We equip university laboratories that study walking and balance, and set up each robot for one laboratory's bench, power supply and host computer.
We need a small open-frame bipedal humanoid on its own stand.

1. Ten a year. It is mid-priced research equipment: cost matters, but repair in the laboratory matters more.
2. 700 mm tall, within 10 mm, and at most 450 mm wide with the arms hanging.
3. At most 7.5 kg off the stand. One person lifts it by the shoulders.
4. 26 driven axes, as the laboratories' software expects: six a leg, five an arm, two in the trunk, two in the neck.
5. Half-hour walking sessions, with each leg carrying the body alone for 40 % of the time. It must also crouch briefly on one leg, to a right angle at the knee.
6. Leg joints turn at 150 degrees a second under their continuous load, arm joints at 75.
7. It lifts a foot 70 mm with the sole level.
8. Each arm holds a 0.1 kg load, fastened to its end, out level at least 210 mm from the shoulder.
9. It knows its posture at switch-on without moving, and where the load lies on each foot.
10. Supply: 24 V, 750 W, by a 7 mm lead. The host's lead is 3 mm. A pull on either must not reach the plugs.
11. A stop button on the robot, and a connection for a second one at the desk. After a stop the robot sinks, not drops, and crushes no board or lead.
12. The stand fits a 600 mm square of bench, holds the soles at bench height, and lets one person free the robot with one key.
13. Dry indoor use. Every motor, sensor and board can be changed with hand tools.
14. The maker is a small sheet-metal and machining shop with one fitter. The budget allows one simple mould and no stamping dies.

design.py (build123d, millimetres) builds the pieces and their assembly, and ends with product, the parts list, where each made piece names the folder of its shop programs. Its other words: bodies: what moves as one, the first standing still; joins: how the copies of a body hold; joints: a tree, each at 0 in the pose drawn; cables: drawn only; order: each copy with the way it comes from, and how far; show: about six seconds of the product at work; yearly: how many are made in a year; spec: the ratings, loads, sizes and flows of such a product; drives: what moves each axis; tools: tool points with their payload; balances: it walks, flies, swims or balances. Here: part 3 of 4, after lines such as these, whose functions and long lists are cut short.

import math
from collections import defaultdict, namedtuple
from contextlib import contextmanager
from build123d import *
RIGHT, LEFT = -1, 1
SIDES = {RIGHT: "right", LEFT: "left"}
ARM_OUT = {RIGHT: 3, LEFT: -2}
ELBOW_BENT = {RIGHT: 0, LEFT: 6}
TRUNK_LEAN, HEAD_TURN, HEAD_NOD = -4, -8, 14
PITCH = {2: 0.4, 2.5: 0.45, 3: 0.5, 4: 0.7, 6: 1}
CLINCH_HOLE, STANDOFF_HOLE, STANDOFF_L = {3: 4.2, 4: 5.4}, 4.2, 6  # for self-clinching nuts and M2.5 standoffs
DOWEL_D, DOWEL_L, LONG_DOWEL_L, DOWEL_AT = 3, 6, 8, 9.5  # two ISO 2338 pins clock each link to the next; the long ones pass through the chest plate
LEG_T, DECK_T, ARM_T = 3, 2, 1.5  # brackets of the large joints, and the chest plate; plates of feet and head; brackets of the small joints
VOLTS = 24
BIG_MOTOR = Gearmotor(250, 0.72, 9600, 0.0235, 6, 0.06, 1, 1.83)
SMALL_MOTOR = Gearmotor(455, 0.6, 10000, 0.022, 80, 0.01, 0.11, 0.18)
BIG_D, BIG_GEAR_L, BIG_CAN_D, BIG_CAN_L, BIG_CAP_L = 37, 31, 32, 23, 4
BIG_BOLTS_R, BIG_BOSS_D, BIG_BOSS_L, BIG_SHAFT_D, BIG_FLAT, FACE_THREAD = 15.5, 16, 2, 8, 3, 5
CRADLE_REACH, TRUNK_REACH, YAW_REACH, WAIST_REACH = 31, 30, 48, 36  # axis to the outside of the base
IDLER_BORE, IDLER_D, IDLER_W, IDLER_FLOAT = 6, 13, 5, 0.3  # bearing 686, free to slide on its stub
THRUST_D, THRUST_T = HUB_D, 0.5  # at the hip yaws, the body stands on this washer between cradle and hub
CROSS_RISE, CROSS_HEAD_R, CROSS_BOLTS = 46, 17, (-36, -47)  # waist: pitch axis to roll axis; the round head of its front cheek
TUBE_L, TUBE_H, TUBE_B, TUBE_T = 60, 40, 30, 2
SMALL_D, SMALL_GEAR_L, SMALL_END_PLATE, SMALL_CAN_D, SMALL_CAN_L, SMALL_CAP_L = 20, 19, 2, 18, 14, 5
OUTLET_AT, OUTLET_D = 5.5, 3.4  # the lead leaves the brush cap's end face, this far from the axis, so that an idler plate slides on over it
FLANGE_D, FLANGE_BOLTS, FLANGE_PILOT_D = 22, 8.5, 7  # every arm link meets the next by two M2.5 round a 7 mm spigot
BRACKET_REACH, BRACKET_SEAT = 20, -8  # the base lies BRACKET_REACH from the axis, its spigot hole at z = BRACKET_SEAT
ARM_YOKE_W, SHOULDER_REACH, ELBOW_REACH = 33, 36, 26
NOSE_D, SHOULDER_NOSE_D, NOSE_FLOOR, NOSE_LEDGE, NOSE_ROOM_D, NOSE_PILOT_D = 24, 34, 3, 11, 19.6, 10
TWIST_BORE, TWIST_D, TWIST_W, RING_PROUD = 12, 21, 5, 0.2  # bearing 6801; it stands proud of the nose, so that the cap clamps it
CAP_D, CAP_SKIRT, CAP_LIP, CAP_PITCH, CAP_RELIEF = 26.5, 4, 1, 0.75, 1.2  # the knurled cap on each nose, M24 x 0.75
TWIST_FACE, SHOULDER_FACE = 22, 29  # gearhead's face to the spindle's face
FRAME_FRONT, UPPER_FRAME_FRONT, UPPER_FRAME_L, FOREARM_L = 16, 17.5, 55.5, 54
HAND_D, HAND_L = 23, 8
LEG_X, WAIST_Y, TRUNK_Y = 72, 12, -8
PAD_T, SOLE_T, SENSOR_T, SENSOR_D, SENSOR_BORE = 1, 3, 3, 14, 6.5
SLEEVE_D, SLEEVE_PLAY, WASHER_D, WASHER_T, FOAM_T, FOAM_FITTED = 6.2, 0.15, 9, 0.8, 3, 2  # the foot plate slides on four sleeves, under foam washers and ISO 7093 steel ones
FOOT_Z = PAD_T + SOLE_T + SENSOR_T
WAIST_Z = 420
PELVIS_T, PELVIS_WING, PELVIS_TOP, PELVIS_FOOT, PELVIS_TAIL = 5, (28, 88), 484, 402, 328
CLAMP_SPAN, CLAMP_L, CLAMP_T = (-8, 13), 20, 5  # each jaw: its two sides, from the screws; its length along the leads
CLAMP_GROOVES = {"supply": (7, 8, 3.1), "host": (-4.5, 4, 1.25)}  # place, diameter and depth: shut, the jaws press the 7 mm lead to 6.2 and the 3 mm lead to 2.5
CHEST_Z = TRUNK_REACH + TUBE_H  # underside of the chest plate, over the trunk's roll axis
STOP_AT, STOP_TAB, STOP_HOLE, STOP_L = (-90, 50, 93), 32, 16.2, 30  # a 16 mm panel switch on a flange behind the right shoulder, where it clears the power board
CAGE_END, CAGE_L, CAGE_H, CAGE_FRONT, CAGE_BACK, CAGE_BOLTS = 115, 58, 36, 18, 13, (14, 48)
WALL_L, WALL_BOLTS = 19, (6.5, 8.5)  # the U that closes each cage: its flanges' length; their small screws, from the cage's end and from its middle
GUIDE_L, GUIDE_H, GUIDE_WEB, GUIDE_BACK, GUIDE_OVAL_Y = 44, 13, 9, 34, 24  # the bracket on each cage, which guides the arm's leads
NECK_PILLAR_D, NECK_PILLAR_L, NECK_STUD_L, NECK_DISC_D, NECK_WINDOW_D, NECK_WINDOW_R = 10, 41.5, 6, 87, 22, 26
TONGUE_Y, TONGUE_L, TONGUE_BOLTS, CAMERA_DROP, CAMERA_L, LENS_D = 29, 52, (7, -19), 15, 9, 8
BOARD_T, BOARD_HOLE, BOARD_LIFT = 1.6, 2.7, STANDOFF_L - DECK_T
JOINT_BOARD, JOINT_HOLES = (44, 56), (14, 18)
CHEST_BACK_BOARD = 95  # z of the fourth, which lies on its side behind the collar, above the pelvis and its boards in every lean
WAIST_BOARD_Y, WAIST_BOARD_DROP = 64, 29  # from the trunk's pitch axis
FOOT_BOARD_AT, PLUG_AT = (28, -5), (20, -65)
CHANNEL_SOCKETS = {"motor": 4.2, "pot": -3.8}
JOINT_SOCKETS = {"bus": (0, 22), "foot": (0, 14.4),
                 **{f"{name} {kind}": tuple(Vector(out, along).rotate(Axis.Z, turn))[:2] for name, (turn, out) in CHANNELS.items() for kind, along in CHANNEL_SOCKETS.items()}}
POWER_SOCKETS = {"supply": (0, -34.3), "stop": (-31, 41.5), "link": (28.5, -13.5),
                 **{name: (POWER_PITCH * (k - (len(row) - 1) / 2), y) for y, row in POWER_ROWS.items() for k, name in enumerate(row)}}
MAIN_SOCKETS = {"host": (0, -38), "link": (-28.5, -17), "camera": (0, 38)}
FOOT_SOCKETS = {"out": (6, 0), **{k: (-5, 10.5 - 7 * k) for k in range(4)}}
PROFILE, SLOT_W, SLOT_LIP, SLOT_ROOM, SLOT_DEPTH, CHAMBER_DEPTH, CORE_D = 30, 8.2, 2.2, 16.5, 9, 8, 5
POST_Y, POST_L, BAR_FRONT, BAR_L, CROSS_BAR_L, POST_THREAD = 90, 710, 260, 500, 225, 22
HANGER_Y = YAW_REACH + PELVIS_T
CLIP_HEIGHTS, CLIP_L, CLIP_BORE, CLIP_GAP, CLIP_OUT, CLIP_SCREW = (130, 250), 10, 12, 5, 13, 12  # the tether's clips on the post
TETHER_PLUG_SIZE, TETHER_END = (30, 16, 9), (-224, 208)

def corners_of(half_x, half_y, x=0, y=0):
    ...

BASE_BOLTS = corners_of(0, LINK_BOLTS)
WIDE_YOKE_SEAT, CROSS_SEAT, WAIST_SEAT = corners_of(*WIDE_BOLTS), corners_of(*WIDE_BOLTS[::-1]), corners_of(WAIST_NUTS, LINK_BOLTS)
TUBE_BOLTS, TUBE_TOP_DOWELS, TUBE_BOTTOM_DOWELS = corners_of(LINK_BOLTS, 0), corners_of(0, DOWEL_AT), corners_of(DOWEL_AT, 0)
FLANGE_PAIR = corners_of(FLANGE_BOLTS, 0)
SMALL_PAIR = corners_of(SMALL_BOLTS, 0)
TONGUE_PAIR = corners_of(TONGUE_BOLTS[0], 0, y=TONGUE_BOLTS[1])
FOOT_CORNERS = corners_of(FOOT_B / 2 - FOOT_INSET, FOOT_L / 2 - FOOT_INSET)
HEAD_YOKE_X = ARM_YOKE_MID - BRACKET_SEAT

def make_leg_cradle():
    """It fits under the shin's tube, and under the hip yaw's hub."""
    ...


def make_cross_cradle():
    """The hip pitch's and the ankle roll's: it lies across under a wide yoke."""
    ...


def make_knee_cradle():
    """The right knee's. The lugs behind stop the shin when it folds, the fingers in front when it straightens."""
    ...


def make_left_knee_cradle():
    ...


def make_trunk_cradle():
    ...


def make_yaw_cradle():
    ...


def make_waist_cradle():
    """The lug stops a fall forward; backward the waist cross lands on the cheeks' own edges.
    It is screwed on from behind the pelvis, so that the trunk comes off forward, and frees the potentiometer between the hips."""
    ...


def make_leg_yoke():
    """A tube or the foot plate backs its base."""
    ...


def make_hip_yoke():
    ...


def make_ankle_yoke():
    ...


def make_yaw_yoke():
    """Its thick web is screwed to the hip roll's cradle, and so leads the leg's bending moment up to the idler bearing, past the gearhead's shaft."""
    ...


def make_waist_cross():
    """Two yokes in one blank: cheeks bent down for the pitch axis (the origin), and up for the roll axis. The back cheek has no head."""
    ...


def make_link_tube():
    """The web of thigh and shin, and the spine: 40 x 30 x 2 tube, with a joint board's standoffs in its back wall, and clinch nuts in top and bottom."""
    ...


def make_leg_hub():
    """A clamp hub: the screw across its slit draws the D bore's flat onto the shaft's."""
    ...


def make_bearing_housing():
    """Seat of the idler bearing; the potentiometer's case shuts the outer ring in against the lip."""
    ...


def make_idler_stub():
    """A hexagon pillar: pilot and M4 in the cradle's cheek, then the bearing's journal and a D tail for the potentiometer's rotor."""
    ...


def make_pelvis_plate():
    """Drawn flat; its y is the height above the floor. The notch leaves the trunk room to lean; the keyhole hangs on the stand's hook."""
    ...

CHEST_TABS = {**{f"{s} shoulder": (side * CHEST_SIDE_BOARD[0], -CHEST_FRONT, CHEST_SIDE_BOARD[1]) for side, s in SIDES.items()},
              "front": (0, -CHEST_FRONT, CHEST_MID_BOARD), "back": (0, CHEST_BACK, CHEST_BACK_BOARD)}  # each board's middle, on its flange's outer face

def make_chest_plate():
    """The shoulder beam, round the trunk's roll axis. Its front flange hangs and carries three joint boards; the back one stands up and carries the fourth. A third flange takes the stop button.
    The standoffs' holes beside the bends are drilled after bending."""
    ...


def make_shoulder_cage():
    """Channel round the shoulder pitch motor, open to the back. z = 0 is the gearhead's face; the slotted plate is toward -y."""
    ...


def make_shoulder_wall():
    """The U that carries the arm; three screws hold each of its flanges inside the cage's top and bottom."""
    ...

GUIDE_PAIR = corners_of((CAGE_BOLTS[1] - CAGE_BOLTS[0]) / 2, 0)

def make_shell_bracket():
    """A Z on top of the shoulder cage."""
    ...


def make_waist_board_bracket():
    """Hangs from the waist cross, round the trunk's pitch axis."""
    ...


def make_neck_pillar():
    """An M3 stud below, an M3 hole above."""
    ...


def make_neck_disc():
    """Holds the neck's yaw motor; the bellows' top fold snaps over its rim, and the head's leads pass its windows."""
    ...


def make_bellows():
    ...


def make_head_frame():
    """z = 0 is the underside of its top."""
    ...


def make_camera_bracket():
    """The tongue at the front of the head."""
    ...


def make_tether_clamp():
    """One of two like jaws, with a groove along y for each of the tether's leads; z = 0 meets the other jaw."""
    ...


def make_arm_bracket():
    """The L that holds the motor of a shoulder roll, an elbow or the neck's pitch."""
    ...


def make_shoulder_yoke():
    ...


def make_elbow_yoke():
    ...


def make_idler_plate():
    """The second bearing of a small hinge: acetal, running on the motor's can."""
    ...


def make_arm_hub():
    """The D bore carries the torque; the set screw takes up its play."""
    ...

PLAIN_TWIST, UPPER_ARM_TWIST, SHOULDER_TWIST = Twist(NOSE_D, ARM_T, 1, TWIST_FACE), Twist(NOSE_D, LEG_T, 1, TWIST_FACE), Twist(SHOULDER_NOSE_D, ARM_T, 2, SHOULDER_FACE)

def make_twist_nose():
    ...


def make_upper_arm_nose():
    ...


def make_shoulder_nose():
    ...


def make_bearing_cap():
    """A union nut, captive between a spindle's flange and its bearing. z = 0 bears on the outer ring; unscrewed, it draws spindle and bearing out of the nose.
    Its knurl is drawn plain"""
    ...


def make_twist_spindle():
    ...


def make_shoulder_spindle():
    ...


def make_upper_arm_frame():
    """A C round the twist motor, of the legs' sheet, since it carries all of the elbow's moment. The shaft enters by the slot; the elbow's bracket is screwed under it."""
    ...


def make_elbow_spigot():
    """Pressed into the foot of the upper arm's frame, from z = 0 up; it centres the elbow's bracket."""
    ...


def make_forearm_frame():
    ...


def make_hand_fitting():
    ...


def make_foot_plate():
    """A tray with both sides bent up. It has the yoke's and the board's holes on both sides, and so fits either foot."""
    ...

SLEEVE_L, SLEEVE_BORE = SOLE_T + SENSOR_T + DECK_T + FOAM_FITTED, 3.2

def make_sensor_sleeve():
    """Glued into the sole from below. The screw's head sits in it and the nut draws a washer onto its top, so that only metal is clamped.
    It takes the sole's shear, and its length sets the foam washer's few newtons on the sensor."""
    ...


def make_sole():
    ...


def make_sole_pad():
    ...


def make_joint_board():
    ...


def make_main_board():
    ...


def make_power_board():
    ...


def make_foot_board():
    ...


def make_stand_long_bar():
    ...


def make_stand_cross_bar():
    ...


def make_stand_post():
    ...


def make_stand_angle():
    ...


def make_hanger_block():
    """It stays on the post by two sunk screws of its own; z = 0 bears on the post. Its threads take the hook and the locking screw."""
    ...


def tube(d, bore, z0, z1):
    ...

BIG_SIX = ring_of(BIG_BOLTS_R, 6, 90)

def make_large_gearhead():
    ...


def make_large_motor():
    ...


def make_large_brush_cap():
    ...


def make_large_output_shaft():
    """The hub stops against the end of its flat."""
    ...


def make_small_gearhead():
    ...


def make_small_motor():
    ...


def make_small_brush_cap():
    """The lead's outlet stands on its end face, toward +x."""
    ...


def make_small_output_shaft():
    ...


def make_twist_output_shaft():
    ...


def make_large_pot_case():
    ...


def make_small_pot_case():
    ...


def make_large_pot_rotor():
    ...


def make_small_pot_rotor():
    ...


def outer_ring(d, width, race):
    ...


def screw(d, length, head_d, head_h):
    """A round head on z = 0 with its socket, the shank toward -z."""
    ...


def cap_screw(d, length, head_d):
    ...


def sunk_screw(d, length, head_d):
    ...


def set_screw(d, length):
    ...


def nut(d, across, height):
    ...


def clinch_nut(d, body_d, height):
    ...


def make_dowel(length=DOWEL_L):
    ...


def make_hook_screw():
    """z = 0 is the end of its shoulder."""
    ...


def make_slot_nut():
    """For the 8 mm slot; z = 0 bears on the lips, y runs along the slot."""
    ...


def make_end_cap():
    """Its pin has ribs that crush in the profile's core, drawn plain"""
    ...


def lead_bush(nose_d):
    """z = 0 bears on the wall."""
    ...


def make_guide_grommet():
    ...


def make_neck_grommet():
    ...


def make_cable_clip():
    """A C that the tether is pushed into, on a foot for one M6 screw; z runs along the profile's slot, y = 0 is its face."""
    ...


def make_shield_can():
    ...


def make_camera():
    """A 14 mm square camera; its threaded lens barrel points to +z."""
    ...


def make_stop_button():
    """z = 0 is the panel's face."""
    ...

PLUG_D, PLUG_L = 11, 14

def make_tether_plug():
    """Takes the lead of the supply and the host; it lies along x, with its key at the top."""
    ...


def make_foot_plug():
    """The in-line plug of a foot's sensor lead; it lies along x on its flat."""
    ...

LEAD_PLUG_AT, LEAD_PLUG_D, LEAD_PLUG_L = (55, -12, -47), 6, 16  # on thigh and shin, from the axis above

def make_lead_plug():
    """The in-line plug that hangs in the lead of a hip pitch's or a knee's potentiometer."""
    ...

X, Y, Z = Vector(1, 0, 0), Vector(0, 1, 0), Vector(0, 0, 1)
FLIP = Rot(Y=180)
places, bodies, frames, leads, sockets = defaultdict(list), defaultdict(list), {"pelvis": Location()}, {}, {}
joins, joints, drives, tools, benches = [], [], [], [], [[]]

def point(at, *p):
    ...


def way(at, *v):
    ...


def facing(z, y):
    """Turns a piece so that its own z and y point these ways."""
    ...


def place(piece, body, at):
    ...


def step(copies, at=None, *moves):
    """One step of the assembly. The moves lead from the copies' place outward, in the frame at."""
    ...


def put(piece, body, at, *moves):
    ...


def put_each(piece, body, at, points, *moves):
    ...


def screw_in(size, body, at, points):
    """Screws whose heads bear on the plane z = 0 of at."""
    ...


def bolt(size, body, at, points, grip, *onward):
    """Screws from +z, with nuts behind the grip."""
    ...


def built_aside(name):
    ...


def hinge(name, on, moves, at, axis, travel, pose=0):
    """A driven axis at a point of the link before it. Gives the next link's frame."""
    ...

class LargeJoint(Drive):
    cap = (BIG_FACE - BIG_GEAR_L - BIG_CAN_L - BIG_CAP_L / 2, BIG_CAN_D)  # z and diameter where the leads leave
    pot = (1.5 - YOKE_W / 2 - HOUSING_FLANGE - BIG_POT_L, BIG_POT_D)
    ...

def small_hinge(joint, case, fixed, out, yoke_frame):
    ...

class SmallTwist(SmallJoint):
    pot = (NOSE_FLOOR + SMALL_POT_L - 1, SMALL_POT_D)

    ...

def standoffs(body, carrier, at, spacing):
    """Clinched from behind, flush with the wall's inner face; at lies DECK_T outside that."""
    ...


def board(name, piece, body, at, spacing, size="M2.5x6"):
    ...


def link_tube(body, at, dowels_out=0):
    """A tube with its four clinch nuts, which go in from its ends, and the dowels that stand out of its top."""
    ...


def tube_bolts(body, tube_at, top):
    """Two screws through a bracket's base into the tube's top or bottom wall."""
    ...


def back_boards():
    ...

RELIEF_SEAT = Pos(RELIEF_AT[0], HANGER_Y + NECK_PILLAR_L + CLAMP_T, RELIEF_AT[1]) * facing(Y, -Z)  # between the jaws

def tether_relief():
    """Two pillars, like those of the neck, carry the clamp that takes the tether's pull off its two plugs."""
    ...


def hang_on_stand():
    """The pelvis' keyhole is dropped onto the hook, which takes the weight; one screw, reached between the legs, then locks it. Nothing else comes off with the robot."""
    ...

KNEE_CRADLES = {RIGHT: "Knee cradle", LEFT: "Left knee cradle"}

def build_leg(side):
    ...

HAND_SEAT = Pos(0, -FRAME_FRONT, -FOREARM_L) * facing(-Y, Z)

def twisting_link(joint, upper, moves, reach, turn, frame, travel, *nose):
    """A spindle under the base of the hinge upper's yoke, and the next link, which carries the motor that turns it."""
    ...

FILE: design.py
def bracket_base(drive):
    """Puts a small hinge's bracket on, and gives the inside of its base."""
    put("Arm bracket", drive.case, drive.fixed, (0, -10, 0))
    return drive.fixed * Pos(0, BRACKET_REACH - ARM_T, BRACKET_SEAT) * Rot(X=90)


def build_arm(side):
    s, outward = SIDES[side], side * X
    shoulder, upper_yoke, upper, lower_yoke, forearm = (f"{s} {link}" for link in ("shoulder", "shoulder yoke", "upper arm", "elbow yoke", "forearm"))
    at = cage_at(side).position
    turned = hinge(f"{s} shoulder pitch", "chest", shoulder, at, -X, (-30, 90)) * facing(outward, Y)
    pitch = SmallTwist(f"{s} shoulder pitch", "chest", frames["chest"] * cage_at(side), shoulder, turned)
    pitch.nose("Shoulder nose", SHOULDER_TWIST, "Shoulder bush", ((0, 15, 0), (-6 * side, 0, 0), (0, 15, 0)))  # the motor comes in over the chest plate's back flange
    pitch.spindle(20, "Shoulder spindle", SHOULDER_TWIST)
    pitch.lock()

    at = (side * (SHOULDER_FACE + BRACKET_REACH), BRACKET_SEAT, 0)
    turned = hinge(f"{s} shoulder roll", shoulder, upper_yoke, at, -side * Y, (-5, 60), ARM_OUT[side])
    roll = small_hinge(f"{s} shoulder roll", shoulder, frames[shoulder] * Pos(*at) * facing(-Y, -outward), upper_yoke, turned * facing(-Y, Z))
    screw_in("M2.5x6", shoulder, bracket_base(roll), FLANGE_PAIR)
    roll.hub()
    with built_aside(f"{s} arm"):
        put("Shoulder yoke", upper_yoke, roll.yoke)
        twisting_link(f"{s} upper arm twist", roll, upper, SHOULDER_REACH, 0, "Upper arm frame", (-57.5, 57.5), "Upper arm nose", UPPER_ARM_TWIST)
        at = (-side * BRACKET_SEAT, 0, ARM_T - UPPER_FRAME_L - BRACKET_REACH)
        turned = hinge(f"{s} elbow", upper, lower_yoke, at, -X, (0, 90), ELBOW_BENT[side])
        elbow = small_hinge(f"{s} elbow", upper, frames[upper] * Pos(*at) * facing(outward, Z), lower_yoke, turned * facing(outward, Z))
        screw_in("M2.5x6", upper, bracket_base(elbow), FLANGE_PAIR)
        elbow.hub()
        with built_aside(f"{s} lower arm"):
            put("Elbow yoke", lower_yoke, elbow.yoke)
            twisting_link(f"{s} forearm twist", elbow, forearm, ELBOW_REACH, -90 * side, "Forearm frame", (-90, 90))
            tip = frames[forearm] * HAND_SEAT
            hand = put("Hand fitting", forearm, tip, (0, 0, 10))
            screw_in("M4x12", forearm, tip * Pos(0, 0, HAND_L), [(0, 0)])
            tools.append({"on": hand, "at": point(tip, 0, 0, HAND_L), "payload_kg": 0.1})
        elbow.bring(f"@{s} lower arm")
        elbow.close()
    roll.bring(f"@{s} arm")
    roll.close()


def cage_at(side):
    return Pos(side * (CAGE_END - ARM_T), 0, CHEST_Z + LEG_T + CAGE_H / 2) * facing(side * X, Y)


def shoulder_cage(side):
    """The screws at its outer end pass through the wall's flanges too; their nuts go in from the back."""
    chest, middle = frames["chest"], side * (CAGE_END - sum(CAGE_BOLTS) / 2)
    floor, roof = chest * Pos(middle, 0, CHEST_Z) * Rot(X=180), chest * Pos(middle, 0, CHEST_Z + LEG_T + CAGE_H)
    inner, outer = ([pair] for pair in GUIDE_PAIR[::side])
    small = corners_of(0, WALL_BOLTS[1], x=side * (CAGE_END - WALL_BOLTS[0]) - middle)
    put("Shoulder cage", "chest", chest * cage_at(side), (0, 0, 10))
    put("Shoulder wall", "chest", chest * cage_at(side), (0, 0, 25))
    guide = put("Shell bracket", "chest", roof, (0, 0, 10))
    joins.append([put("Guide grommet", "chest", roof * Pos(0, GUIDE_OVAL_Y, GUIDE_H - ARM_T), (0, 0, 10)), guide, "snap"])
    for size, points, sheets in (("M3x8", inner, 1), ("M3x10", outer, 2), ("M2.5x10", small, 2)):
        bolt(size, "chest", floor, points, LEG_T + sheets * ARM_T, (0, 25, 0), (side * 70, 0, 0))
    for size, points, lift, sheets in (("M3x6", inner, ARM_T, 2), ("M3x8", outer, ARM_T, 3), ("M2.5x6", small, 0, 2)):
        bolt(size, "chest", roof * Pos(0, 0, lift), points, sheets * ARM_T, (0, -30, 0), (side * 70, 0, 0))


WAIST_BOARD = Pos(0, -WAIST_BOARD_Y, -WAIST_BOARD_DROP) * facing(-Y, Z)


def build_waist():
    at = (0, WAIST_Y, WAIST_Z)
    waist = hinge("trunk pitch", "pelvis", "waist", at, X, (-20, 20))
    pitch = LargeJoint("trunk pitch", "pelvis", Pos(*at) * facing(X, Y), "waist", waist * facing(X, -Z))
    with built_aside("waist"):
        inside = pitch.cradle("Waist cradle", WAIST_REACH, nuts=WAIST_SEAT)
        pitch.motor()
        with built_aside("waist cross"):
            put("Waist cross", "waist", waist)
            standoffs("waist", put("Waist board bracket", "waist", waist, (0, 0, -20)), waist * WAIST_BOARD, JOINT_HOLES)
            bolt("M3x8", "waist", waist * Pos(0, 0, (CROSS_RISE + LEG_T) / 2), [(0, y) for y in CROSS_BOLTS], LEG_T + DECK_T)
        pitch.bring("@waist cross")
        pitch.close()
    step(["@waist"], pitch.fixed, (0, -90, 0))
    screw_in("M3x10", "pelvis", inside * Pos(0, 0, -LEG_T - PELVIS_T) * FLIP, WAIST_SEAT)
    board("waist", "Joint board", "waist", waist * WAIST_BOARD, JOINT_HOLES)


def build_chest():
    at = (0, TRUNK_Y - WAIST_Y, CROSS_RISE)
    chest = hinge("trunk roll", "waist", "chest", at, Y, (-20, 20), TRUNK_LEAN)
    roll = LargeJoint("trunk roll", "chest", chest * facing(-Y, Z), "waist", frames["waist"] * Pos(*at) * facing(-Y, Z))
    with built_aside("chest"):
        plate = put("Chest plate", "chest", chest)
        tabs = {name: chest * Pos(x, y, z) * (facing(Y, X) if y > 0 else facing(-Y, Z)) * Pos(0, 0, DECK_T - LEG_T) for name, (x, y, z) in CHEST_TABS.items()}
        for tab in tabs.values():
            standoffs("chest", plate, tab, JOINT_HOLES)
        spine, collar = chest * Pos(0, 0, CHEST_Z - TUBE_H / 2) * Rot(Z=90), chest * Pos(0, 0, CHEST_Z + LEG_T + TUBE_H / 2)
        with built_aside("spine"):
            link_tube("chest", spine, LEG_T + TUBE_T)  # its dowels pass through the plate into the collar
        step(["@spine"], spine, (0, 0, -10))
        tube_bolts("chest", spine, top=True)
        with built_aside("collar"):
            link_tube("chest", collar)
        step(["@collar"], collar, (0, 0, 10))
        tube_bolts("chest", collar, top=False)
        put_each("Neck pillar", "chest", collar * Pos(0, 0, TUBE_H / 2), TUBE_BOLTS, (0, 0, 10))
        roll.cradle("Trunk cradle", TRUNK_REACH)
        tube_bolts("chest", spine, top=False)
        roll.motor()
        for side in SIDES:
            shoulder_cage(side)
    roll.bring("@chest", sideways=(0, 80, 0), sense=-1)
    roll.close()
    for name, tab in tabs.items():
        board(name, "Joint board", "chest", tab, JOINT_HOLES)


STOP_SEAT = Pos(*STOP_AT) * facing(Y, Z)


def stop_button():
    seat = frames["chest"] * STOP_SEAT
    put("Stop button", "chest", seat, (0, 0, 35))
    put("Stop button nut", "chest", seat * Pos(0, 0, -LEG_T) * FLIP, (0, 0, STOP_L - LEG_T + 1), (42, 0, 0), (0, 10, 0), (0, 0, -60))


def build_neck():
    at = (0, 0, CHEST_Z + LEG_T + TUBE_H + NECK_PILLAR_L)
    turned = hinge("neck yaw", "chest", "neck", at, Z, (-60, 60), HEAD_TURN) * Rot(Z=90)
    yaw = SmallTwist("neck yaw", "chest", frames["chest"] * Pos(*at) * Rot(Z=90), "neck", turned)
    with built_aside("neck"):
        disc = put("Neck disc", "chest", yaw.fixed)
        joins.extend([copy, disc, "snap"] for copy in put_each("Neck grommet", "chest", yaw.fixed, corners_of(NECK_WINDOW_R, 0), (0, 0, 10)))
        yaw.nose()
        yaw.spindle(20)
        yaw.lock()
    step(["@neck"], yaw.fixed, (0, 0, 45))
    screw_in("M3x8", "chest", yaw.fixed * Pos(0, 0, ARM_T), BASE_BOLTS)
    joins.append([put("Bellows", "chest", yaw.fixed * Pos(0, 0, ARM_T / 2), (0, 0, 70)), disc, "snap"])

    at = (-BRACKET_SEAT, 0, TWIST_FACE + BRACKET_REACH)
    head = hinge("neck pitch", "neck", "head", at, X, (-30, 30), HEAD_NOD)
    pitch = small_hinge("neck pitch", "neck", frames["neck"] * Pos(*at) * facing(X, -Z), "head", head * facing(X, -Z))
    screw_in("M2.5x6", "neck", bracket_base(pitch), FLANGE_PAIR)
    pitch.hub()
    pitch.bring(place("Shoulder yoke", "head", pitch.yoke))
    pitch.close()
    top = head * Pos(BRACKET_SEAT, 0, SHOULDER_REACH)
    with built_aside("head"):
        put("Head frame", "head", top)
        put("Camera bracket", "head", top, (0, 0, -10))
        bolt("M2.5x6", "head", top * Pos(0, 0, DECK_T), TONGUE_PAIR, DECK_T + ARM_T)
        lens = top * Pos(0, ARM_T - TONGUE_Y, -CAMERA_DROP) * facing(-Y, Z)
        put("Camera", "head", lens, (0, 0, -10))
        put("Lens ring", "head", lens * Pos(0, 0, ARM_T), (0, 0, 8))
    step(["@head"], top, (0, 0, 60))
    bolt("M2.5x6", "head", top * Pos(0, 0, DECK_T), corners_of(0, FLANGE_BOLTS, x=HEAD_YOKE_X), DECK_T + ARM_T, (0, -60, 0))


put("Pelvis plate", "pelvis", Pos(0, HANGER_Y) * facing(-Y, Z))
for each in SIDES:
    build_leg(each)
build_waist()
build_chest()
for each in SIDES:
    build_arm(each)
build_neck()
stop_button()
back_boards()
tether_relief()
hang_on_stand()
TETHER_PLUG = Pos(*TETHER_END)
put("Tether plug", "pelvis", TETHER_PLUG, (0, 0, 20))


# ================================================================ harness
RED, PINK, WHITE, GREEN, BLUE, BROWN, BLACK = (f"{colour} plastic" for colour in ("#b3261e", "#e39aa0", "#ece6e2", "#2f7d46", "#a9c4d8", "#3b2a24", "#1c1c1c"))
# Each lead ends in the keyed plug of its socket, is tied beside it, and hangs free between its ends; plugs and ties are left out
LEG_LEAD, ARM_LEAD, SENSOR_LEAD = 1.8, 1.5, 1  # diameters; thin-walled cores, at most 0.25, 0.09 and 0.05 mm2
LEG_BUS, ARM_BUS, HOST_LINE, TETHER = 3.6, 2.8, 3, 7  # power cores of 0.5 and 0.25 mm2; signal cores only; two of 4 mm2
LANES = [Vector(lane) * LEG_LEAD for lane in ((0, 0, 0), (0.7, 0.7, 0.7), (-0.7, 0.7, -0.7), (0.7, -0.7, -0.7), (-0.7, -0.7, 0.7), (0, 1.6, 0), (0, 2.8, 0))]  # leads that run side by side

BOARD_SOCKETS = {"main": MAIN_SOCKETS, "power": POWER_SOCKETS, "right foot": FOOT_SOCKETS, "left foot": FOOT_SOCKETS}
End, Channel = namedtuple("End", "link at outward"), namedtuple("Channel", CHANNEL_SOCKETS)
cables = []


def on(link, side=LEFT):
    """Gives points of a link by its own x, y and z, with x mirrored on the right."""
    return lambda x, y, z: (link, Vector(side * x, y, z))


def end(link, frame, at, outward):
    return End(link, point(frame, *at), Vector(way(frame, *outward)).normalized())


def plug(name, socket):
    link, face = sockets[name]
    return end(link, face, BOARD_SOCKETS.get(name, JOINT_SOCKETS)[socket], Z)


def channel(name, letter):
    return Channel(*(plug(name, f"{letter} {kind}") for kind in Channel._fields))


def rim(link, frame, z, d, outward):
    """Where a lead leaves a round case; outward is given in the link's own axes."""
    local = Vector(way(frame.inverse() * frames[link], *outward))
    return end(link, frame, Vector(local.X, local.Y).normalized() * d / 2 + Z * z, local)


def terminal(joint, *outward):
    drive = leads[joint]
    return rim(drive.case, drive.fixed, *drive.cap, outward)


def outlet(joint, slant=0):
    """Where the lead leaves a small motor's end; slant lays it over, away from the axis."""
    drive = leads[joint]
    return end(drive.case, drive.fixed, (OUTLET_AT, 0, -SMALL_GEAR_L - SMALL_CAN_L - SMALL_CAP_L), (slant, 0, -1))


def wiper(joint, *outward):
    drive = leads[joint]
    return rim(*((drive.out, drive.turned) if isinstance(drive, LargeJoint) else (drive.case, drive.fixed)), *drive.pot, outward)


def lead(d, finish, start, points, stop, lane=0):
    between = [[link, point(frames[link], *(at + LANES[lane]))] for link, at in points]
    heading = lambda v: [round(c, 3) for c in v]
    cables.append({"d": d, "finish": finish, "through": [[start.link, start.at, heading(start.outward)], *between, [stop.link, stop.at, heading(-stop.outward)]]})


def wire_leg(side):
    """The leads cross each joint beside its axis, in a loop that gives for the whole range."""
    s = SIDES[side]
    pelvis = on("pelvis", side)
    yaw, hip, thigh, shin, ankle, sole = (on(f"{s} {link}", side) for link in ("hip yaw link", "hip", "thigh", "shin", "ankle", "foot"))
    upper, lower = ("c", "a") if side == LEFT else ("a", "c")  # on the thigh; the shin's board lies the other way round
    plug_x, plug_y, plug_z = LEAD_PLUG_AT
    for joint, link, here, letter in (("hip pitch", "thigh", thigh, upper), ("knee", "shin", shin, lower)):
        low_end, high_end = (end(f"{s} {link}", frames[f"{s} {link}"], (side * plug_x, plug_y, plug_z + up * LEAD_PLUG_L / 2), up * Z) for up in (-1, 1))
        lead(LEG_LEAD, BROWN, channel(f"{s} {link}", letter).pot, [here(12, 33, -35), here(36, 29, -38), here(48, 16, -58), here(53, -3, -68)], low_end)
        lead(LEG_LEAD, BROWN, high_end, [here(58, -16, -26), here(62, -17, -10)], wiper(f"{s} {joint}", side, -1, 0))
    behind = [thigh(10, 37, -31), thigh(29, 36, -22), thigh(48, 36, -8), hip(48, 44, -47), hip(29, 37, -51)]
    lead(LEG_LEAD, RED, channel(f"{s} thigh", upper).motor, behind, terminal(f"{s} hip pitch", 0, 1, 0))
    # The knee's motor is reached from the front, since the shin's yoke closes in behind it.
    round_the_front = [shin(12, 33, -39), shin(36, 27, -34), shin(52, 8, -24), thigh(55, -19, -114), thigh(48, -31, -103), thigh(31, -30, -100)]
    lead(LEG_LEAD, BLACK, channel(f"{s} shin", lower).motor, round_the_front, terminal(f"{s} knee", 0, -1, 0))

    over_hip = [thigh(45, 30, -43), thigh(60, 18, -17), hip(62, 14, -43)]
    socket, shared = channel(f"{s} thigh", lower), [thigh(12, 32, -60), thigh(34, 31, -59), *over_hip, hip(47, 27, -15)]
    lead(LEG_LEAD, RED, socket.motor, [*shared, yaw(29, 26, -77)], terminal(f"{s} hip roll", side, 0, 0))
    lead(LEG_LEAD, WHITE, socket.pot, [*shared, hip(23, 45, -3)], wiper(f"{s} hip roll", side, 0, 0), lane=1)
    socket, shared = channel(f"{s} thigh", "b"), [thigh(-17, 35, -41), thigh(2, 41, -28), thigh(34, 41, -29), *over_hip[1:], hip(52, 8, -4), yaw(44, 6, -42)]
    lead(LEG_LEAD, GREEN, socket.motor, [*shared, pelvis(114, 15, 448), pelvis(104, 14, 466)], terminal(f"{s} hip yaw", 2 * side, 1, 0), lane=2)
    lead(LEG_LEAD, GREEN, socket.pot, [*shared, yaw(42, 2, 10), yaw(28, 0, 43)], wiper(f"{s} hip yaw", side, 0, 0), lane=3)

    socket, shared = channel(f"{s} shin", "b"), [shin(27, 34, -60)]
    lead(LEG_LEAD, RED, socket.motor, [*shared, shin(27, 34, -78), shin(24, 31, -94)], terminal(f"{s} ankle pitch", 0, 1, 0))
    lead(LEG_LEAD, BROWN, socket.pot, [*shared, shin(46, 35, -80), ankle(58, 24, 4)], wiper(f"{s} ankle pitch", side, 2, 0), lane=1)
    socket, shared = channel(f"{s} shin", upper), [shin(-12, 34, -66), shin(-38, 34, -70), shin(-54, 22, -89), ankle(-56, 15, -22), ankle(-49, 28, -56)]
    lead(LEG_LEAD, RED, socket.motor, [*shared, ankle(-30, 25, -69)], terminal(f"{s} ankle roll", -side, 0, 0))
    lead(LEG_LEAD, BLACK, socket.pot, [*shared, sole(-22, 46, 3)], wiper(f"{s} ankle roll", -side, 0, 0), lane=1)

    seat = frames[f"{s} foot sole"] * Pos(side * PLUG_AT[0], PLUG_AT[1], FOOT_Z + DECK_T + PLUG_D / 2 - 1)
    outer_end, inner_end = (end(f"{s} foot", seat, X * sense * PLUG_L / 2, X * sense) for sense in (side, -side))
    lead(LEG_LEAD, WHITE, plug(f"{s} foot", "out"), [sole(25, -33, -9), sole(11, -62, -15), sole(10, -79, -22)], inner_end)
    past_the_ankle = [sole(46, -78, -19), sole(38, -43, -4), sole(46, 14, 6), ankle(34, 46, -34), shin(12, 47, -88), shin(-9, 39, -60)]
    lead(LEG_LEAD, RED, outer_end, past_the_ankle, plug(f"{s} shin", "foot"))
    x, y = FOOT_CORNERS[-1]
    sensor_ways = (((1, -1), Y, [sole(43, -68, -31), sole(41, -60, -24), sole(42, -46, -13)]),
                   ((-1, -1), side * X, [sole(3, -78, -32), sole(22, -70, -32), sole(29, -62, -26), sole(38, -40, -10)]),
                   ((-1, 1), side * X, [sole(0, 35, -32), sole(33, 29, -32), sole(41, 12, -26), sole(42, -9, -11)]),
                   ((1, 1), -Y, [sole(43, 26, -31), sole(41, 16, -24), sole(42, -4, -12)]))
    for k, ((i, j), outward, points) in enumerate(sensor_ways):
        sensor = end(f"{s} foot", frames[f"{s} foot sole"] * Pos(side * i * x, j * y, FOOT_Z - SENSOR_T / 2), outward * SENSOR_D / 2, outward)
        lead(SENSOR_LEAD, WHITE, sensor, points, plug(f"{s} foot", k if side == LEFT else 3 - k))

    between_the_legs = [thigh(-56, 17, -20), hip(-53, 21, -45), hip(-35, 45, -16), yaw(-14, 68, -58)]
    last = [pelvis(72, 88, 412), pelvis(83, 90, 446)] if side == LEFT else [pelvis(34, 69, 412), pelvis(1, 67, 420), pelvis(-22, 78, 430), pelvis(-34, 86, 447)]
    lead(LEG_BUS, BLACK, plug(f"{s} thigh", "bus"), [thigh(14, 48, -38), thigh(-10, 47, -24), thigh(-38, 36, -22), *between_the_legs, *last], plug("power", f"{s} thigh"))
    past_the_knee = [shin(-34, 46, -50), shin(-52, 34, -36), shin(-57, 18, -14), thigh(-57, 13, -78)]
    last = [pelvis(64, 89, 414), pelvis(68, 90, 446)] if side == LEFT else [pelvis(36, 62, 414), pelvis(1, 60, 426), pelvis(-24, 66, 432), pelvis(-46, 84, 444)]
    lead(LEG_BUS, GREEN, plug(f"{s} shin", "bus"), [*past_the_knee, *between_the_legs, *last], plug("power", f"{s} shin"), lane=6)


def wire_arm(side):
    """The leads rise through the shell bracket's oval and hang down the outside of the arm; those of the upper arm's twist hang in a loop on its inside."""
    s = SIDES[side]
    pelvis, chest = on("pelvis", side), on("chest", side)
    shoulder, upper_yoke, upper, lower_yoke, forearm = (on(f"{s} {link}", side) for link in ("shoulder", "shoulder yoke", "upper arm", "elbow yoke", "forearm"))
    inner, outer = ("a", "c") if side == LEFT else ("c", "a")
    round_the_cage = [chest(41, -54, 79), chest(43, -9, 91), chest(58, 18, 99)]
    through_the_guide = [chest(87, 24, 124), chest(106, 24, 130), shoulder(28, 20, 32)]

    socket, shared = channel(f"{s} shoulder", inner), [chest(55, -74, 50), *round_the_cage]
    lead(ARM_LEAD, RED, socket.motor, [*shared[:-1], chest(52, 8, 94), chest(63, 4, 91 - side * OUTLET_AT)], outlet(f"{s} shoulder pitch"))
    lead(ARM_LEAD, WHITE, socket.pot, [*shared, chest(87, 29, 106), chest(112, 34, 102), chest(122, 29, 94)], wiper(f"{s} shoulder pitch", side, 4, 0), lane=1)
    socket, shared = channel(f"{s} shoulder", "b"), [chest(71, -75, 19), chest(48, -77, 42), *round_the_cage, *through_the_guide]
    lead(ARM_LEAD, PINK, socket.motor, [*shared, shoulder(42, 30, 27), shoulder(48, 42, 11 + side * OUTLET_AT)], outlet(f"{s} shoulder roll"), lane=2)
    lead(ARM_LEAD, WHITE, socket.pot, [*shared, shoulder(59, 6, 24), shoulder(67, -5, 11)], wiper(f"{s} shoulder roll", side, 0, 0), lane=3)
    socket, shared = channel(f"{s} shoulder", outer), [chest(106, -74, 25), chest(118, -53, -14), chest(127, -14, -21), upper_yoke(-31, 21, -61)]
    lead(ARM_LEAD, WHITE, socket.motor, [*shared, upper(-15, 32, -7), upper(-4, 25, -33), upper(side * OUTLET_AT, 9, -46)], outlet(f"{s} upper arm twist"))
    lead(ARM_LEAD, WHITE, socket.pot, [*shared, upper(-9, 22, 7)], wiper(f"{s} upper arm twist", 0, 4, 1), lane=1)

    down_the_arm = [*through_the_guide, shoulder(55, 14, 19), upper_yoke(24, 15, -10), upper_yoke(27, 14, -44), upper(26, 12, -24)]
    socket, shared = channel("back", inner), [chest(22, 56, CHEST_BACK_BOARD - side * 15), chest(46, 45, 99 - side * 5), chest(66, 32, 103), *down_the_arm]
    lead(ARM_LEAD, WHITE, socket.motor, [*shared, upper(8, 26, -48), upper(-25, 24, -66), upper(-39, 11 + side * OUTLET_AT, -72)], outlet(f"{s} elbow"))
    lead(ARM_LEAD, WHITE, socket.pot, [*shared, upper(28, 19, -67), upper(18, 15, -90)], wiper(f"{s} elbow", 0, 0, -1), lane=1)
    socket, shared = channel("front", outer), [chest(27, -73, 56), *round_the_cage, *down_the_arm, upper(30, 8, -60), lower_yoke(26, 13, -20)]
    lead(ARM_LEAD, PINK, socket.motor, [*shared, forearm(27, 17, -4), forearm(12, 21, -33), forearm(side * OUTLET_AT, 10, -47)], outlet(f"{s} forearm twist"), lane=4)
    lead(ARM_LEAD, WHITE, socket.pot, [*shared, forearm(10, 21, 10)], wiper(f"{s} forearm twist", 0, 4, 1), lane=5)

    over_the_plate = [chest(70, -77, 66), chest(51, -55, 83), chest(42, -10, 86), chest(48, 33, 93), chest(58, 61, 62)]
    last = [pelvis(78, 90, 484)] if side == LEFT else [pelvis(44, 68, 484), pelvis(10, 66, 460), pelvis(-18, 72, 460), pelvis(-32, 82, 466)]
    lead(ARM_BUS, PINK, plug(f"{s} shoulder", "bus"), [*over_the_plate, *last], plug("power", f"{s} shoulder"))


def wire_trunk():
    """The head's leads pass the neck disc's windows, inside the bellows; the tether runs down the back of the post."""
    pelvis, waist, chest, neck, head = (on(link) for link in ("pelvis", "waist", "chest", "neck", "head"))
    socket, shared = channel("waist", "a"), [waist(-27, -85, -20), waist(-36, -67, -9)]
    lead(LEG_LEAD, PINK, socket.motor, [*shared, waist(-27, -37, -8)], terminal("trunk pitch", 0, -3, -1))
    over_the_cross = [waist(-32, -50, 20), waist(-31, -24, 33), waist(-40, -3, 34), waist(-49, 0, 22)]  # inside the swing of the right hip's yoke
    lead(LEG_LEAD, WHITE, socket.pot, [*shared, *over_the_cross], wiper("trunk pitch", 0, 0, 1), lane=1)
    socket, shared = channel("waist", "c"), [waist(25, -86, -18), waist(36, -71, 14), waist(39, -35, 42)]
    lead(LEG_LEAD, BLUE, socket.motor, [*shared, chest(30, 16, 0)], terminal("trunk roll", 1, 0, 0))
    lead(LEG_LEAD, BLUE, socket.pot, [*shared, waist(32, 13, 48), waist(20, 27, 46)], wiper("trunk roll", 1, 0, 0), lane=1)
    over_the_hip = [waist(10, -90, 0), waist(32, -81, 27), waist(44, -45, 56), waist(50, -3, 74), pelvis(58, 50, 506), pelvis(61, 82, 496)]
    lead(LEG_BUS, BLUE, plug("waist", "bus"), over_the_hip, plug("power", "waist"))

    socket, shared = channel("back", "b"), [chest(-32, 54, 97), chest(-37, 38, 100), chest(-28, 25, 105)]
    lead(ARM_LEAD, RED, socket.motor, [*shared, chest(-8, 26, 111), chest(0, 16, 114.7)], outlet("neck yaw", slant=2))
    lead(ARM_LEAD, WHITE, socket.pot, [*shared, chest(-12, 26, 124), chest(-5, 27, 154), chest(-19, 18, 169), chest(-25, 3, 164)], wiper("neck yaw", -4, 0, 1), lane=1)
    socket, shared = channel("front", "b"), [chest(-10, -74, 22), chest(-29, -73, 48), chest(-27, -52, 87), chest(-9, -30, 124), chest(-3, -27, 154)]
    lead(ARM_LEAD, RED, socket.motor, [*shared, neck(-15, -19, 15), neck(-25, -19, 33), neck(-37, -13, 41)], outlet("neck pitch"))
    lead(ARM_LEAD, WHITE, socket.pot, [*shared, neck(10, -19, 18), neck(11, -6, 28)], wiper("neck pitch", 0, 0, -1), lane=1)
    round_the_collar = [chest(7, -79, 77), chest(24, -59, 93), chest(38, -20, 90), chest(42, 31, 94), chest(53, 60, 70), pelvis(68, 94, 486)]
    lead(ARM_BUS, RED, plug("front", "bus"), round_the_collar, plug("power", "front"))
    lead(ARM_BUS, RED, plug("back", "bus"), [chest(28, 68, 96), chest(44, 88, 72), pelvis(48, 100, 490)], plug("power", "back"))
    camera = end("head", frames["head"], (BRACKET_SEAT, ARM_T + CAMERA_L - TONGUE_Y, SHOULDER_REACH - CAMERA_DROP), Y)
    down_the_neck = [head(-6, 8, 18), head(-5, 23, 2), neck(1, 25, 18), chest(0, 26, 154), chest(-10, 25, 120), chest(-36, 28, 104), chest(-52, 50, 88), chest(-72, 72, 62), pelvis(-98, 90, 484), pelvis(-82, 92, 464), pelvis(-64, 78, 478)]
    lead(LEG_LEAD, BLACK, camera, down_the_neck, plug("main", "camera"))

    lead(HOST_LINE, WHITE, plug("power", "link"), [pelvis(25, 72, 422), pelvis(0, 71, 412), pelvis(-24, 72, 422)], plug("main", "link"))
    button = end("chest", frames["chest"] * STOP_SEAT, (-7, 0, 3 - STOP_L), -X)
    behind_the_collar = [chest(-60, 23, 87), chest(-30, 23, 81), chest(30, 23, 81), chest(52, 25, 91), chest(62, 41, 93)]
    lead(ARM_BUS, RED, button, [*behind_the_collar, chest(72, 72, 78), chest(84, 96, 52), pelvis(92, 92, 490)], plug("power", "stop"))
    through = lambda x, y, z: [("pelvis", Vector(x, y - HOST_LINE / 2, z + up)) for up in (CLIP_L, -CLIP_L)]
    low_clip, high_clip = (through(0, POST_Y + PROFILE / 2 + CLIP_OUT, z) for z in CLIP_HEIGHTS)
    clamped = lambda name, lane: [("pelvis", Vector(point(RELIEF_SEAT, CLAMP_GROOVES[name][0], along * CLAMP_L, 0)) - LANES[lane]) for along in (-0.7, 0, 0.7)]
    over_the_table = [pelvis(25, 104, 320), pelvis(6, 114, 286), *high_clip, *low_clip, pelvis(-5, 122, 70), pelvis(-32, 161, 25), pelvis(-106, 192, 5), pelvis(-170, 205, 5)]
    far_end = end("pelvis", TETHER_PLUG, X * TETHER_PLUG_SIZE[0] / 2 + Z * TETHER_PLUG_SIZE[2] / 2, X)
    lead(TETHER, BROWN, plug("power", "supply"), [pelvis(56, 82, 406), pelvis(39, 96, 396), *clamped("supply", 0), *over_the_table], far_end)
    lead(HOST_LINE, BROWN, plug("main", "host"), [pelvis(-48, 70, 403), pelvis(-5, 60, 403), pelvis(18, 66, 402), pelvis(22, 87, 395), *clamped("host", 6), *over_the_table], far_end, lane=6)


for each in SIDES:
    wire_leg(each)
    wire_arm(each)
wire_trunk()

# Rails, all from an outside 24 V 31 A supply through the tether and the power board's inlet:
#   logic, 24 V 0.6 A, behind a 1 A fuse, a diode and a hold-up capacitor, and never switched: the relays' coils; the main board by the link cable (there 5 V for the camera,
#     3.3 V for controller and inertial sensor); every joint board by its bus cable (there 3.3 V for controller, potentiometers and foot board)
#   drives, 24 V, behind two relays in series: 14 x 1.83 A + 12 x 0.18 A = 27.8 A with every motor at its limit. Fuses: 7 A for each leg board (5.5 A), 5 A for the waist (3.7 A), 3 A for the four boards of arms and neck (2.2 A)
#   one bus cable to each joint board: drives, logic, two grounds, two data wires
# The coils' circuit runs through the stop button on the robot, and down the tether through a second one at the host. The relays hold themselves in: only the main board can close them again, and can also drop them.
# A third, small relay charges the rail through 47 ohm before the last contact closes. The main board reads the rail and the point between the two contacts, and does not start while one has stuck.
# Dropped, they put a wirewound 1.5 ohm across the drives' rail. The motors then brake through their bridges' diodes, and the robot sinks at some 35 degrees a second, onto the stops at knees and trunk, with every sensor still read.
# The host's line and the camera's video run beside the supply in the tether.
# Each axis has a DRV8251A bridge, which chops at the motor's limit. Its current mirror reads between the pulses too, so the controller sees a stall, and holds the current's mean square to the rating.
# A resistor draws a lost wiper out of range, and the controller then brakes that axis. One plug takes the motor, one the potentiometer:
#   thigh boards: hip yaw, hip roll, hip pitch          shin boards: knee, ankle pitch, ankle roll, and the foot board with its four force sensors
#   waist board: trunk pitch, trunk roll, one spare     shoulder boards: shoulder pitch, shoulder roll, upper arm twist
#   front board: neck pitch, both forearm twists        back board: neck yaw, both elbows
# There are no holding brakes and no fans.


def copies(piece, shape):
    return [at * shape for at in places[piece]]


if __name__ == "__main__":
    assembly = Compound(children=[
        *copies("Leg cradle", make_leg_cradle()),  # Leg cradle
        *copies("Cross cradle", make_cross_cradle()),  # Cross cradle
        *copies("Knee cradle", make_knee_cradle()),  # Knee cradle
        *copies("Left knee cradle", make_left_knee_cradle()),  # Left knee cradle
        *copies("Trunk cradle", make_trunk_cradle()),  # Trunk cradle
        *copies("Yaw cradle", make_yaw_cradle()),  # Yaw cradle
        *copies("Waist cradle", make_waist_cradle()),  # Waist cradle
        *copies("Leg yoke", make_leg_yoke()),  # Leg yoke
        *copies("Hip yoke", make_hip_yoke()),  # Hip yoke
        *copies("Ankle yoke", make_ankle_yoke()),  # Ankle yoke
        *copies("Yaw yoke", make_yaw_yoke()),  # Yaw yoke
        *copies("Waist cross", make_waist_cross()),  # Waist cross
        *copies("Link tube", make_link_tube()),  # Link tube
        *copies("Leg hub", make_leg_hub()),  # Leg hub
        *copies("Bearing housing", make_bearing_housing()),  # Bearing housing
        *copies("Idler stub", make_idler_stub()),  # Idler stub
        *copies("Pelvis plate", make_pelvis_plate()),  # Pelvis plate
        *copies("Chest plate", make_chest_plate()),  # Chest plate
        *copies("Shoulder cage", make_shoulder_cage()),  # Shoulder cage
        *copies("Shoulder wall", make_shoulder_wall()),  # Shoulder wall
        *copies("Shell bracket", make_shell_bracket()),  # Shell bracket
        *copies("Waist board bracket", make_waist_board_bracket()),  # Waist board bracket
        *copies("Neck pillar", make_neck_pillar()),  # Neck pillar
        *copies("Neck disc", make_neck_disc()),  # Neck disc
        *copies("Bellows", make_bellows()),  # Bellows
        *copies("Head frame", make_head_frame()),  # Head frame
        *copies("Camera bracket", make_camera_bracket()),  # Camera bracket
        *copies("Tether clamp", make_tether_clamp()),  # Tether clamp
        *copies("Arm bracket", make_arm_bracket()),  # Arm bracket
        *copies("Shoulder yoke", make_shoulder_yoke()),  # Shoulder yoke
        *copies("Elbow yoke", make_elbow_yoke()),  # Elbow yoke
        *copies("Idler plate", make_idler_plate()),  # Idler plate
        *copies("Arm hub", make_arm_hub()),  # Arm hub
        *copies("Twist nose", make_twist_nose()),  # Twist nose
        *copies("Upper arm nose", make_upper_arm_nose()),  # Upper arm nose
        *copies("Shoulder nose", make_shoulder_nose()),  # Shoulder nose
        *copies("Bearing cap", make_bearing_cap()),  # Bearing cap
        *copies("Twist spindle", make_twist_spindle()),  # Twist spindle
        *copies("Shoulder spindle", make_shoulder_spindle()),  # Shoulder spindle
        *copies("Upper arm frame", make_upper_arm_frame()),  # Upper arm frame
        *copies("Elbow spigot", make_elbow_spigot()),  # Elbow spigot
        *copies("Forearm frame", make_forearm_frame()),  # Forearm frame
        *copies("Hand fitting", make_hand_fitting()),  # Hand fitting
        *copies("Foot plate", make_foot_plate()),  # Foot plate
        *copies("Sensor sleeve", make_sensor_sleeve()),  # Sensor sleeve
        *copies("Sole", make_sole()),  # Sole
        *copies("Sole pad", make_sole_pad()),  # Sole pad
        *copies("Joint board", make_joint_board()),  # Joint board
        *copies("Main board", make_main_board()),  # Main board
        *copies("Power board", make_power_board()),  # Power board
        *copies("Foot board", make_foot_board()),  # Foot board
        *copies("Stand long bar", make_stand_long_bar()),  # Stand long bar
        *copies("Stand cross bar", make_stand_cross_bar()),  # Stand cross bar
        *copies("Stand post", make_stand_post()),  # Stand post
        *copies("Stand angle", make_stand_angle()),  # Stand angle
        *copies("Hanger block", make_hanger_block()),  # Hanger block
        *copies("Large gearhead", make_large_gearhead()),  # Large gearhead
        *copies("Large motor", make_large_motor()),  # Large motor
        *copies("Large brush cap", make_large_brush_cap()),  # Large brush cap
        *copies("Large output shaft", make_large_output_shaft()),  # Large output shaft
        *copies("Small gearhead", make_small_gearhead()),  # Small gearhead
        *copies("Small motor", make_small_motor()),  # Small motor
        *copies("Small brush cap", make_small_brush_cap()),  # Small brush cap
        *copies("Small output shaft", make_small_output_shaft()),  # Small output shaft
        *copies("Twist output shaft", make_twist_output_shaft()),  # Twist output shaft
        *copies("Large pot case", make_large_pot_case()),  # Large pot case
        *copies("Small pot case", make_small_pot_case()),  # Small pot case
        *copies("Large pot rotor", make_large_pot_rotor()),  # Large pot rotor
        *copies("Small pot rotor", make_small_pot_rotor()),  # Small pot rotor
        *copies("Slot nut", make_slot_nut()),  # Slot nut
        *copies("End cap", make_end_cap()),  # End cap
        *copies("Post cap", make_end_cap()),  # Post cap
        *copies("Guide grommet", make_guide_grommet()),  # Guide grommet
        *copies("Neck grommet", make_neck_grommet()),  # Neck grommet
        *copies("Cable clip", make_cable_clip()),  # Cable clip
        *copies("Shield can", make_shield_can()),  # Shield can
        *copies("Camera", make_camera()),  # Camera
        *copies("Stop button", make_stop_button()),  # Stop button
        *copies("Tether plug", make_tether_plug()),  # Tether plug
        *copies("Foot plug", make_foot_plug()),  # Foot plug
        *copies("Lead plug", make_lead_plug()),  # Lead plug
        *copies("Dowel", make_dowel()),  # Dowel
        *copies("Long dowel", make_dowel(LONG_DOWEL_L)),  # Long dowel
        *copies("Hook screw", make_hook_screw()),  # Hook screw
        *copies("Board spacer", tube(5, BOARD_HOLE, 0, BOARD_LIFT)),  # Board spacer
        *copies("Foam washer", tube(WASHER_D, SLEEVE_D, 0, FOAM_T)),  # Foam washer
        *copies("Foot washer", tube(WASHER_D, SLEEVE_BORE, 0, WASHER_T)),  # Foot washer
        *copies("Force sensor", tube(SENSOR_D, SENSOR_BORE, 0, SENSOR_T)),  # Force sensor
        *copies("Idler inner ring", tube(8.2, IDLER_BORE, 0, IDLER_W)),  # Idler inner ring
        *copies("Idler outer ring", outer_ring(IDLER_D, IDLER_W, 8.3)),  # Idler outer ring
        *copies("Lens ring", tube(11, LENS_D, 0, 2.5)),  # Lens ring
        *copies("Shoulder bush", lead_bush(SHOULDER_NOSE_D)),  # Shoulder bush
        *copies("Standoff", tube(STANDOFF_HOLE, 2.5, 0, STANDOFF_L)),  # Standoff
        *copies("Stop button nut", nut(16, 19, 4)),  # Stop button nut
        *copies("Thrust washer", tube(THRUST_D, BIG_SHAFT_D + 0.1, 0, THRUST_T)),  # Thrust washer
        *copies("Twist bush", lead_bush(NOSE_D)),  # Twist bush
        *copies("Twist inner ring", tube(14.9, TWIST_BORE, 0, TWIST_W)),  # Twist inner ring
        *copies("Twist outer ring", outer_ring(TWIST_D, TWIST_W, 15)),  # Twist outer ring
        *copies("Cap screw M3x12", cap_screw(3, 12, 5.5)),  # Cap screw M3x12
        *copies("Cap screw M6x20", cap_screw(6, 20, 10)),  # Cap screw M6x20
        *copies("Cap screw M6x40", cap_screw(6, 40, 10)),  # Cap screw M6x40
        *copies("Clinch nut M3", clinch_nut(3, 6.3, 1.5)),  # Clinch nut M3
        *copies("Clinch nut M4", clinch_nut(4, 7.9, 2)),  # Clinch nut M4
        *copies("Lock nut M3", nut(3, 5.5, 4)),  # Lock nut M3
        *copies("Nut M2.5", nut(2.5, 5, 2)),  # Nut M2.5
        *copies("Nut M3", nut(3, 5.5, 2.4)),  # Nut M3
        *copies("Screw M2.5x10", screw(2.5, 10, 4.7, 1.4)),  # Screw M2.5x10
        *copies("Screw M2.5x6", screw(2.5, 6, 4.7, 1.4)),  # Screw M2.5x6
        *copies("Screw M2.5x8", screw(2.5, 8, 4.7, 1.4)),  # Screw M2.5x8
        *copies("Screw M2x10", screw(2, 10, 4, 1.6)),  # Screw M2x10
        *copies("Screw M2x6", screw(2, 6, 4, 1.6)),  # Screw M2x6
        *copies("Screw M2x8", screw(2, 8, 4, 1.6)),  # Screw M2x8
        *copies("Screw M3x10", screw(3, 10, 5.7, 1.65)),  # Screw M3x10
        *copies("Screw M3x16", screw(3, 16, 5.7, 1.65)),  # Screw M3x16
        *copies("Screw M3x6", screw(3, 6, 5.7, 1.65)),  # Screw M3x6
        *copies("Screw M3x8", screw(3, 8, 5.7, 1.65)),  # Screw M3x8
        *copies("Screw M4x12", screw(4, 12, 7.6, 2.2)),  # Screw M4x12
        *copies("Screw M6x12", screw(6, 12, 10.5, 3.3)),  # Screw M6x12
        *copies("Set screw M2.5x4", set_screw(2.5, 4)),  # Set screw M2.5x4
        *copies("Set screw M2.5x8", set_screw(2.5, 8)),  # Set screw M2.5x8
        *copies("Sunk screw M3x16", sunk_screw(3, 16, 6.7)),  # Sunk screw M3x16
    ])


def made(names, material, finish, **more):
    return {name: {"folder": name.lower().replace(" ", "_"), "material": material, "finish": finish, **more} for name in names}


def tapped(d, points, z0, z1):
    return [{"male": False, "d": d, "pitch": PITCH[d], "from": [x, y, z0], "to": [x, y, z1]} for x, y in points]


def unit(name, material, finish, grams, **more):
    return {"bought": name, "material": material, "finish": finish, "grams": grams, **more}


def fine_thread(male, d, pitch, z0, z1):
    return [{"male": male, "d": d, "pitch": pitch, "from": [0, 0, z0], "to": [0, 0, z1]}]


BRIGHT, SHEET, BAR, HARD_BAR = "aluminium", "aluminium 5052-H32", "aluminium 6061-T6", "aluminium 7075-T6"
LARGE, SMALL = (f"DC planetary gear motor {size} mm, {motor.ratio}:1, ball bearings, {VOLTS} V, {motor.rated_amps} A" for size, motor in ((BIG_D, BIG_MOTOR), (SMALL_D, SMALL_MOTOR)))
LARGE_POT, SMALL_POT = (f"hollow-shaft potentiometer 10 k, {size} mm, 4 mm D bore with a sprung flat" for size in (15, 11))

pieces = {
    **made(["Leg cradle", "Cross cradle", *KNEE_CRADLES.values(), "Trunk cradle", "Yaw cradle", "Waist cradle", "Leg yoke", "Hip yoke", "Ankle yoke", "Waist cross", "Chest plate", "Waist board bracket",
            "Shoulder cage", "Shoulder wall", "Shell bracket", "Foot plate", "Arm bracket", "Shoulder yoke", "Elbow yoke", "Upper arm frame", "Forearm frame", "Neck disc"], SHEET, BRIGHT),
    **made(["Head frame", "Camera bracket"], SHEET, "#ecdcb8 paint"),
    **made(["Pelvis plate", "Yaw yoke", "Bearing housing", "Elbow spigot", "Sensor sleeve", "Neck pillar", "Tether clamp", "Hanger block"], BAR, BRIGHT),
    **made(["Leg hub", "Arm hub", "Twist spindle", "Shoulder spindle"], HARD_BAR, BRIGHT),
    **made(["Twist nose", "Upper arm nose"], BAR, BRIGHT, threads=fine_thread(True, NOSE_D, CAP_PITCH, PLAIN_TWIST.mouth, PLAIN_TWIST.thread_end)),
    **made(["Shoulder nose"], BAR, BRIGHT, threads=fine_thread(True, NOSE_D, CAP_PITCH, SHOULDER_TWIST.mouth, SHOULDER_TWIST.thread_end)),
    **made(["Bearing cap"], BAR, BRIGHT, threads=fine_thread(False, NOSE_D, CAP_PITCH, -CAP_SKIRT, 0)),
    **made(["Link tube"], "aluminium 6063-T6", "#8f9096 anodised aluminium"),
    **made(["Stand long bar", "Stand cross bar", "Stand post", "Stand angle"], "aluminium 6063-T6", BRIGHT),
    **made(["Idler stub"], "stainless steel 303", "stainless steel"),
    **made(["Idler plate", "Hand fitting"], "acetal (POM)", "black plastic"),
    **made(["Sole"], "ABS", "white plastic"),
    **made(["Sole pad"], "rubber NR", "#d8d2c4 rubber"),
    **made(["Bellows"], "rubber CR", "black rubber"),
    **made(["Joint board", "Main board", "Power board", "Foot board"], "FR4", "#1f6b35 plastic"),
    "Large gearhead": unit(LARGE, "steel", "#74757a paint", 100, threads=tapped(3, BIG_SIX, 0, -FACE_THREAD)),
    "Large motor": unit(LARGE, "steel", "zinc steel", 80),
    "Large brush cap": unit(LARGE, "PA6-GF30", "black plastic", 6),
    "Large output shaft": unit(LARGE, "steel", "steel", 8),
    "Small gearhead": unit(SMALL, "brass", "brass", 24, threads=tapped(2, SMALL_PAIR, 0, -FACE_THREAD)),
    "Small motor": unit(SMALL, "steel", "zinc steel", 15),
    "Small brush cap": unit(SMALL, "PA6-GF30", "black plastic", 2),
    "Small output shaft": unit(SMALL, "steel", "steel", 1.7),
    "Twist output shaft": unit(SMALL, "steel", "steel", 2.1),
    "Large pot case": unit(LARGE_POT, "aluminium", "nickel", 2.2),
    "Large pot rotor": unit(LARGE_POT, "acetal (POM)", "white plastic", 0.2),
    "Small pot case": unit(SMALL_POT, "aluminium", "nickel", 1),
    "Small pot rotor": unit(SMALL_POT, "acetal (POM)", "white plastic", 0.1),
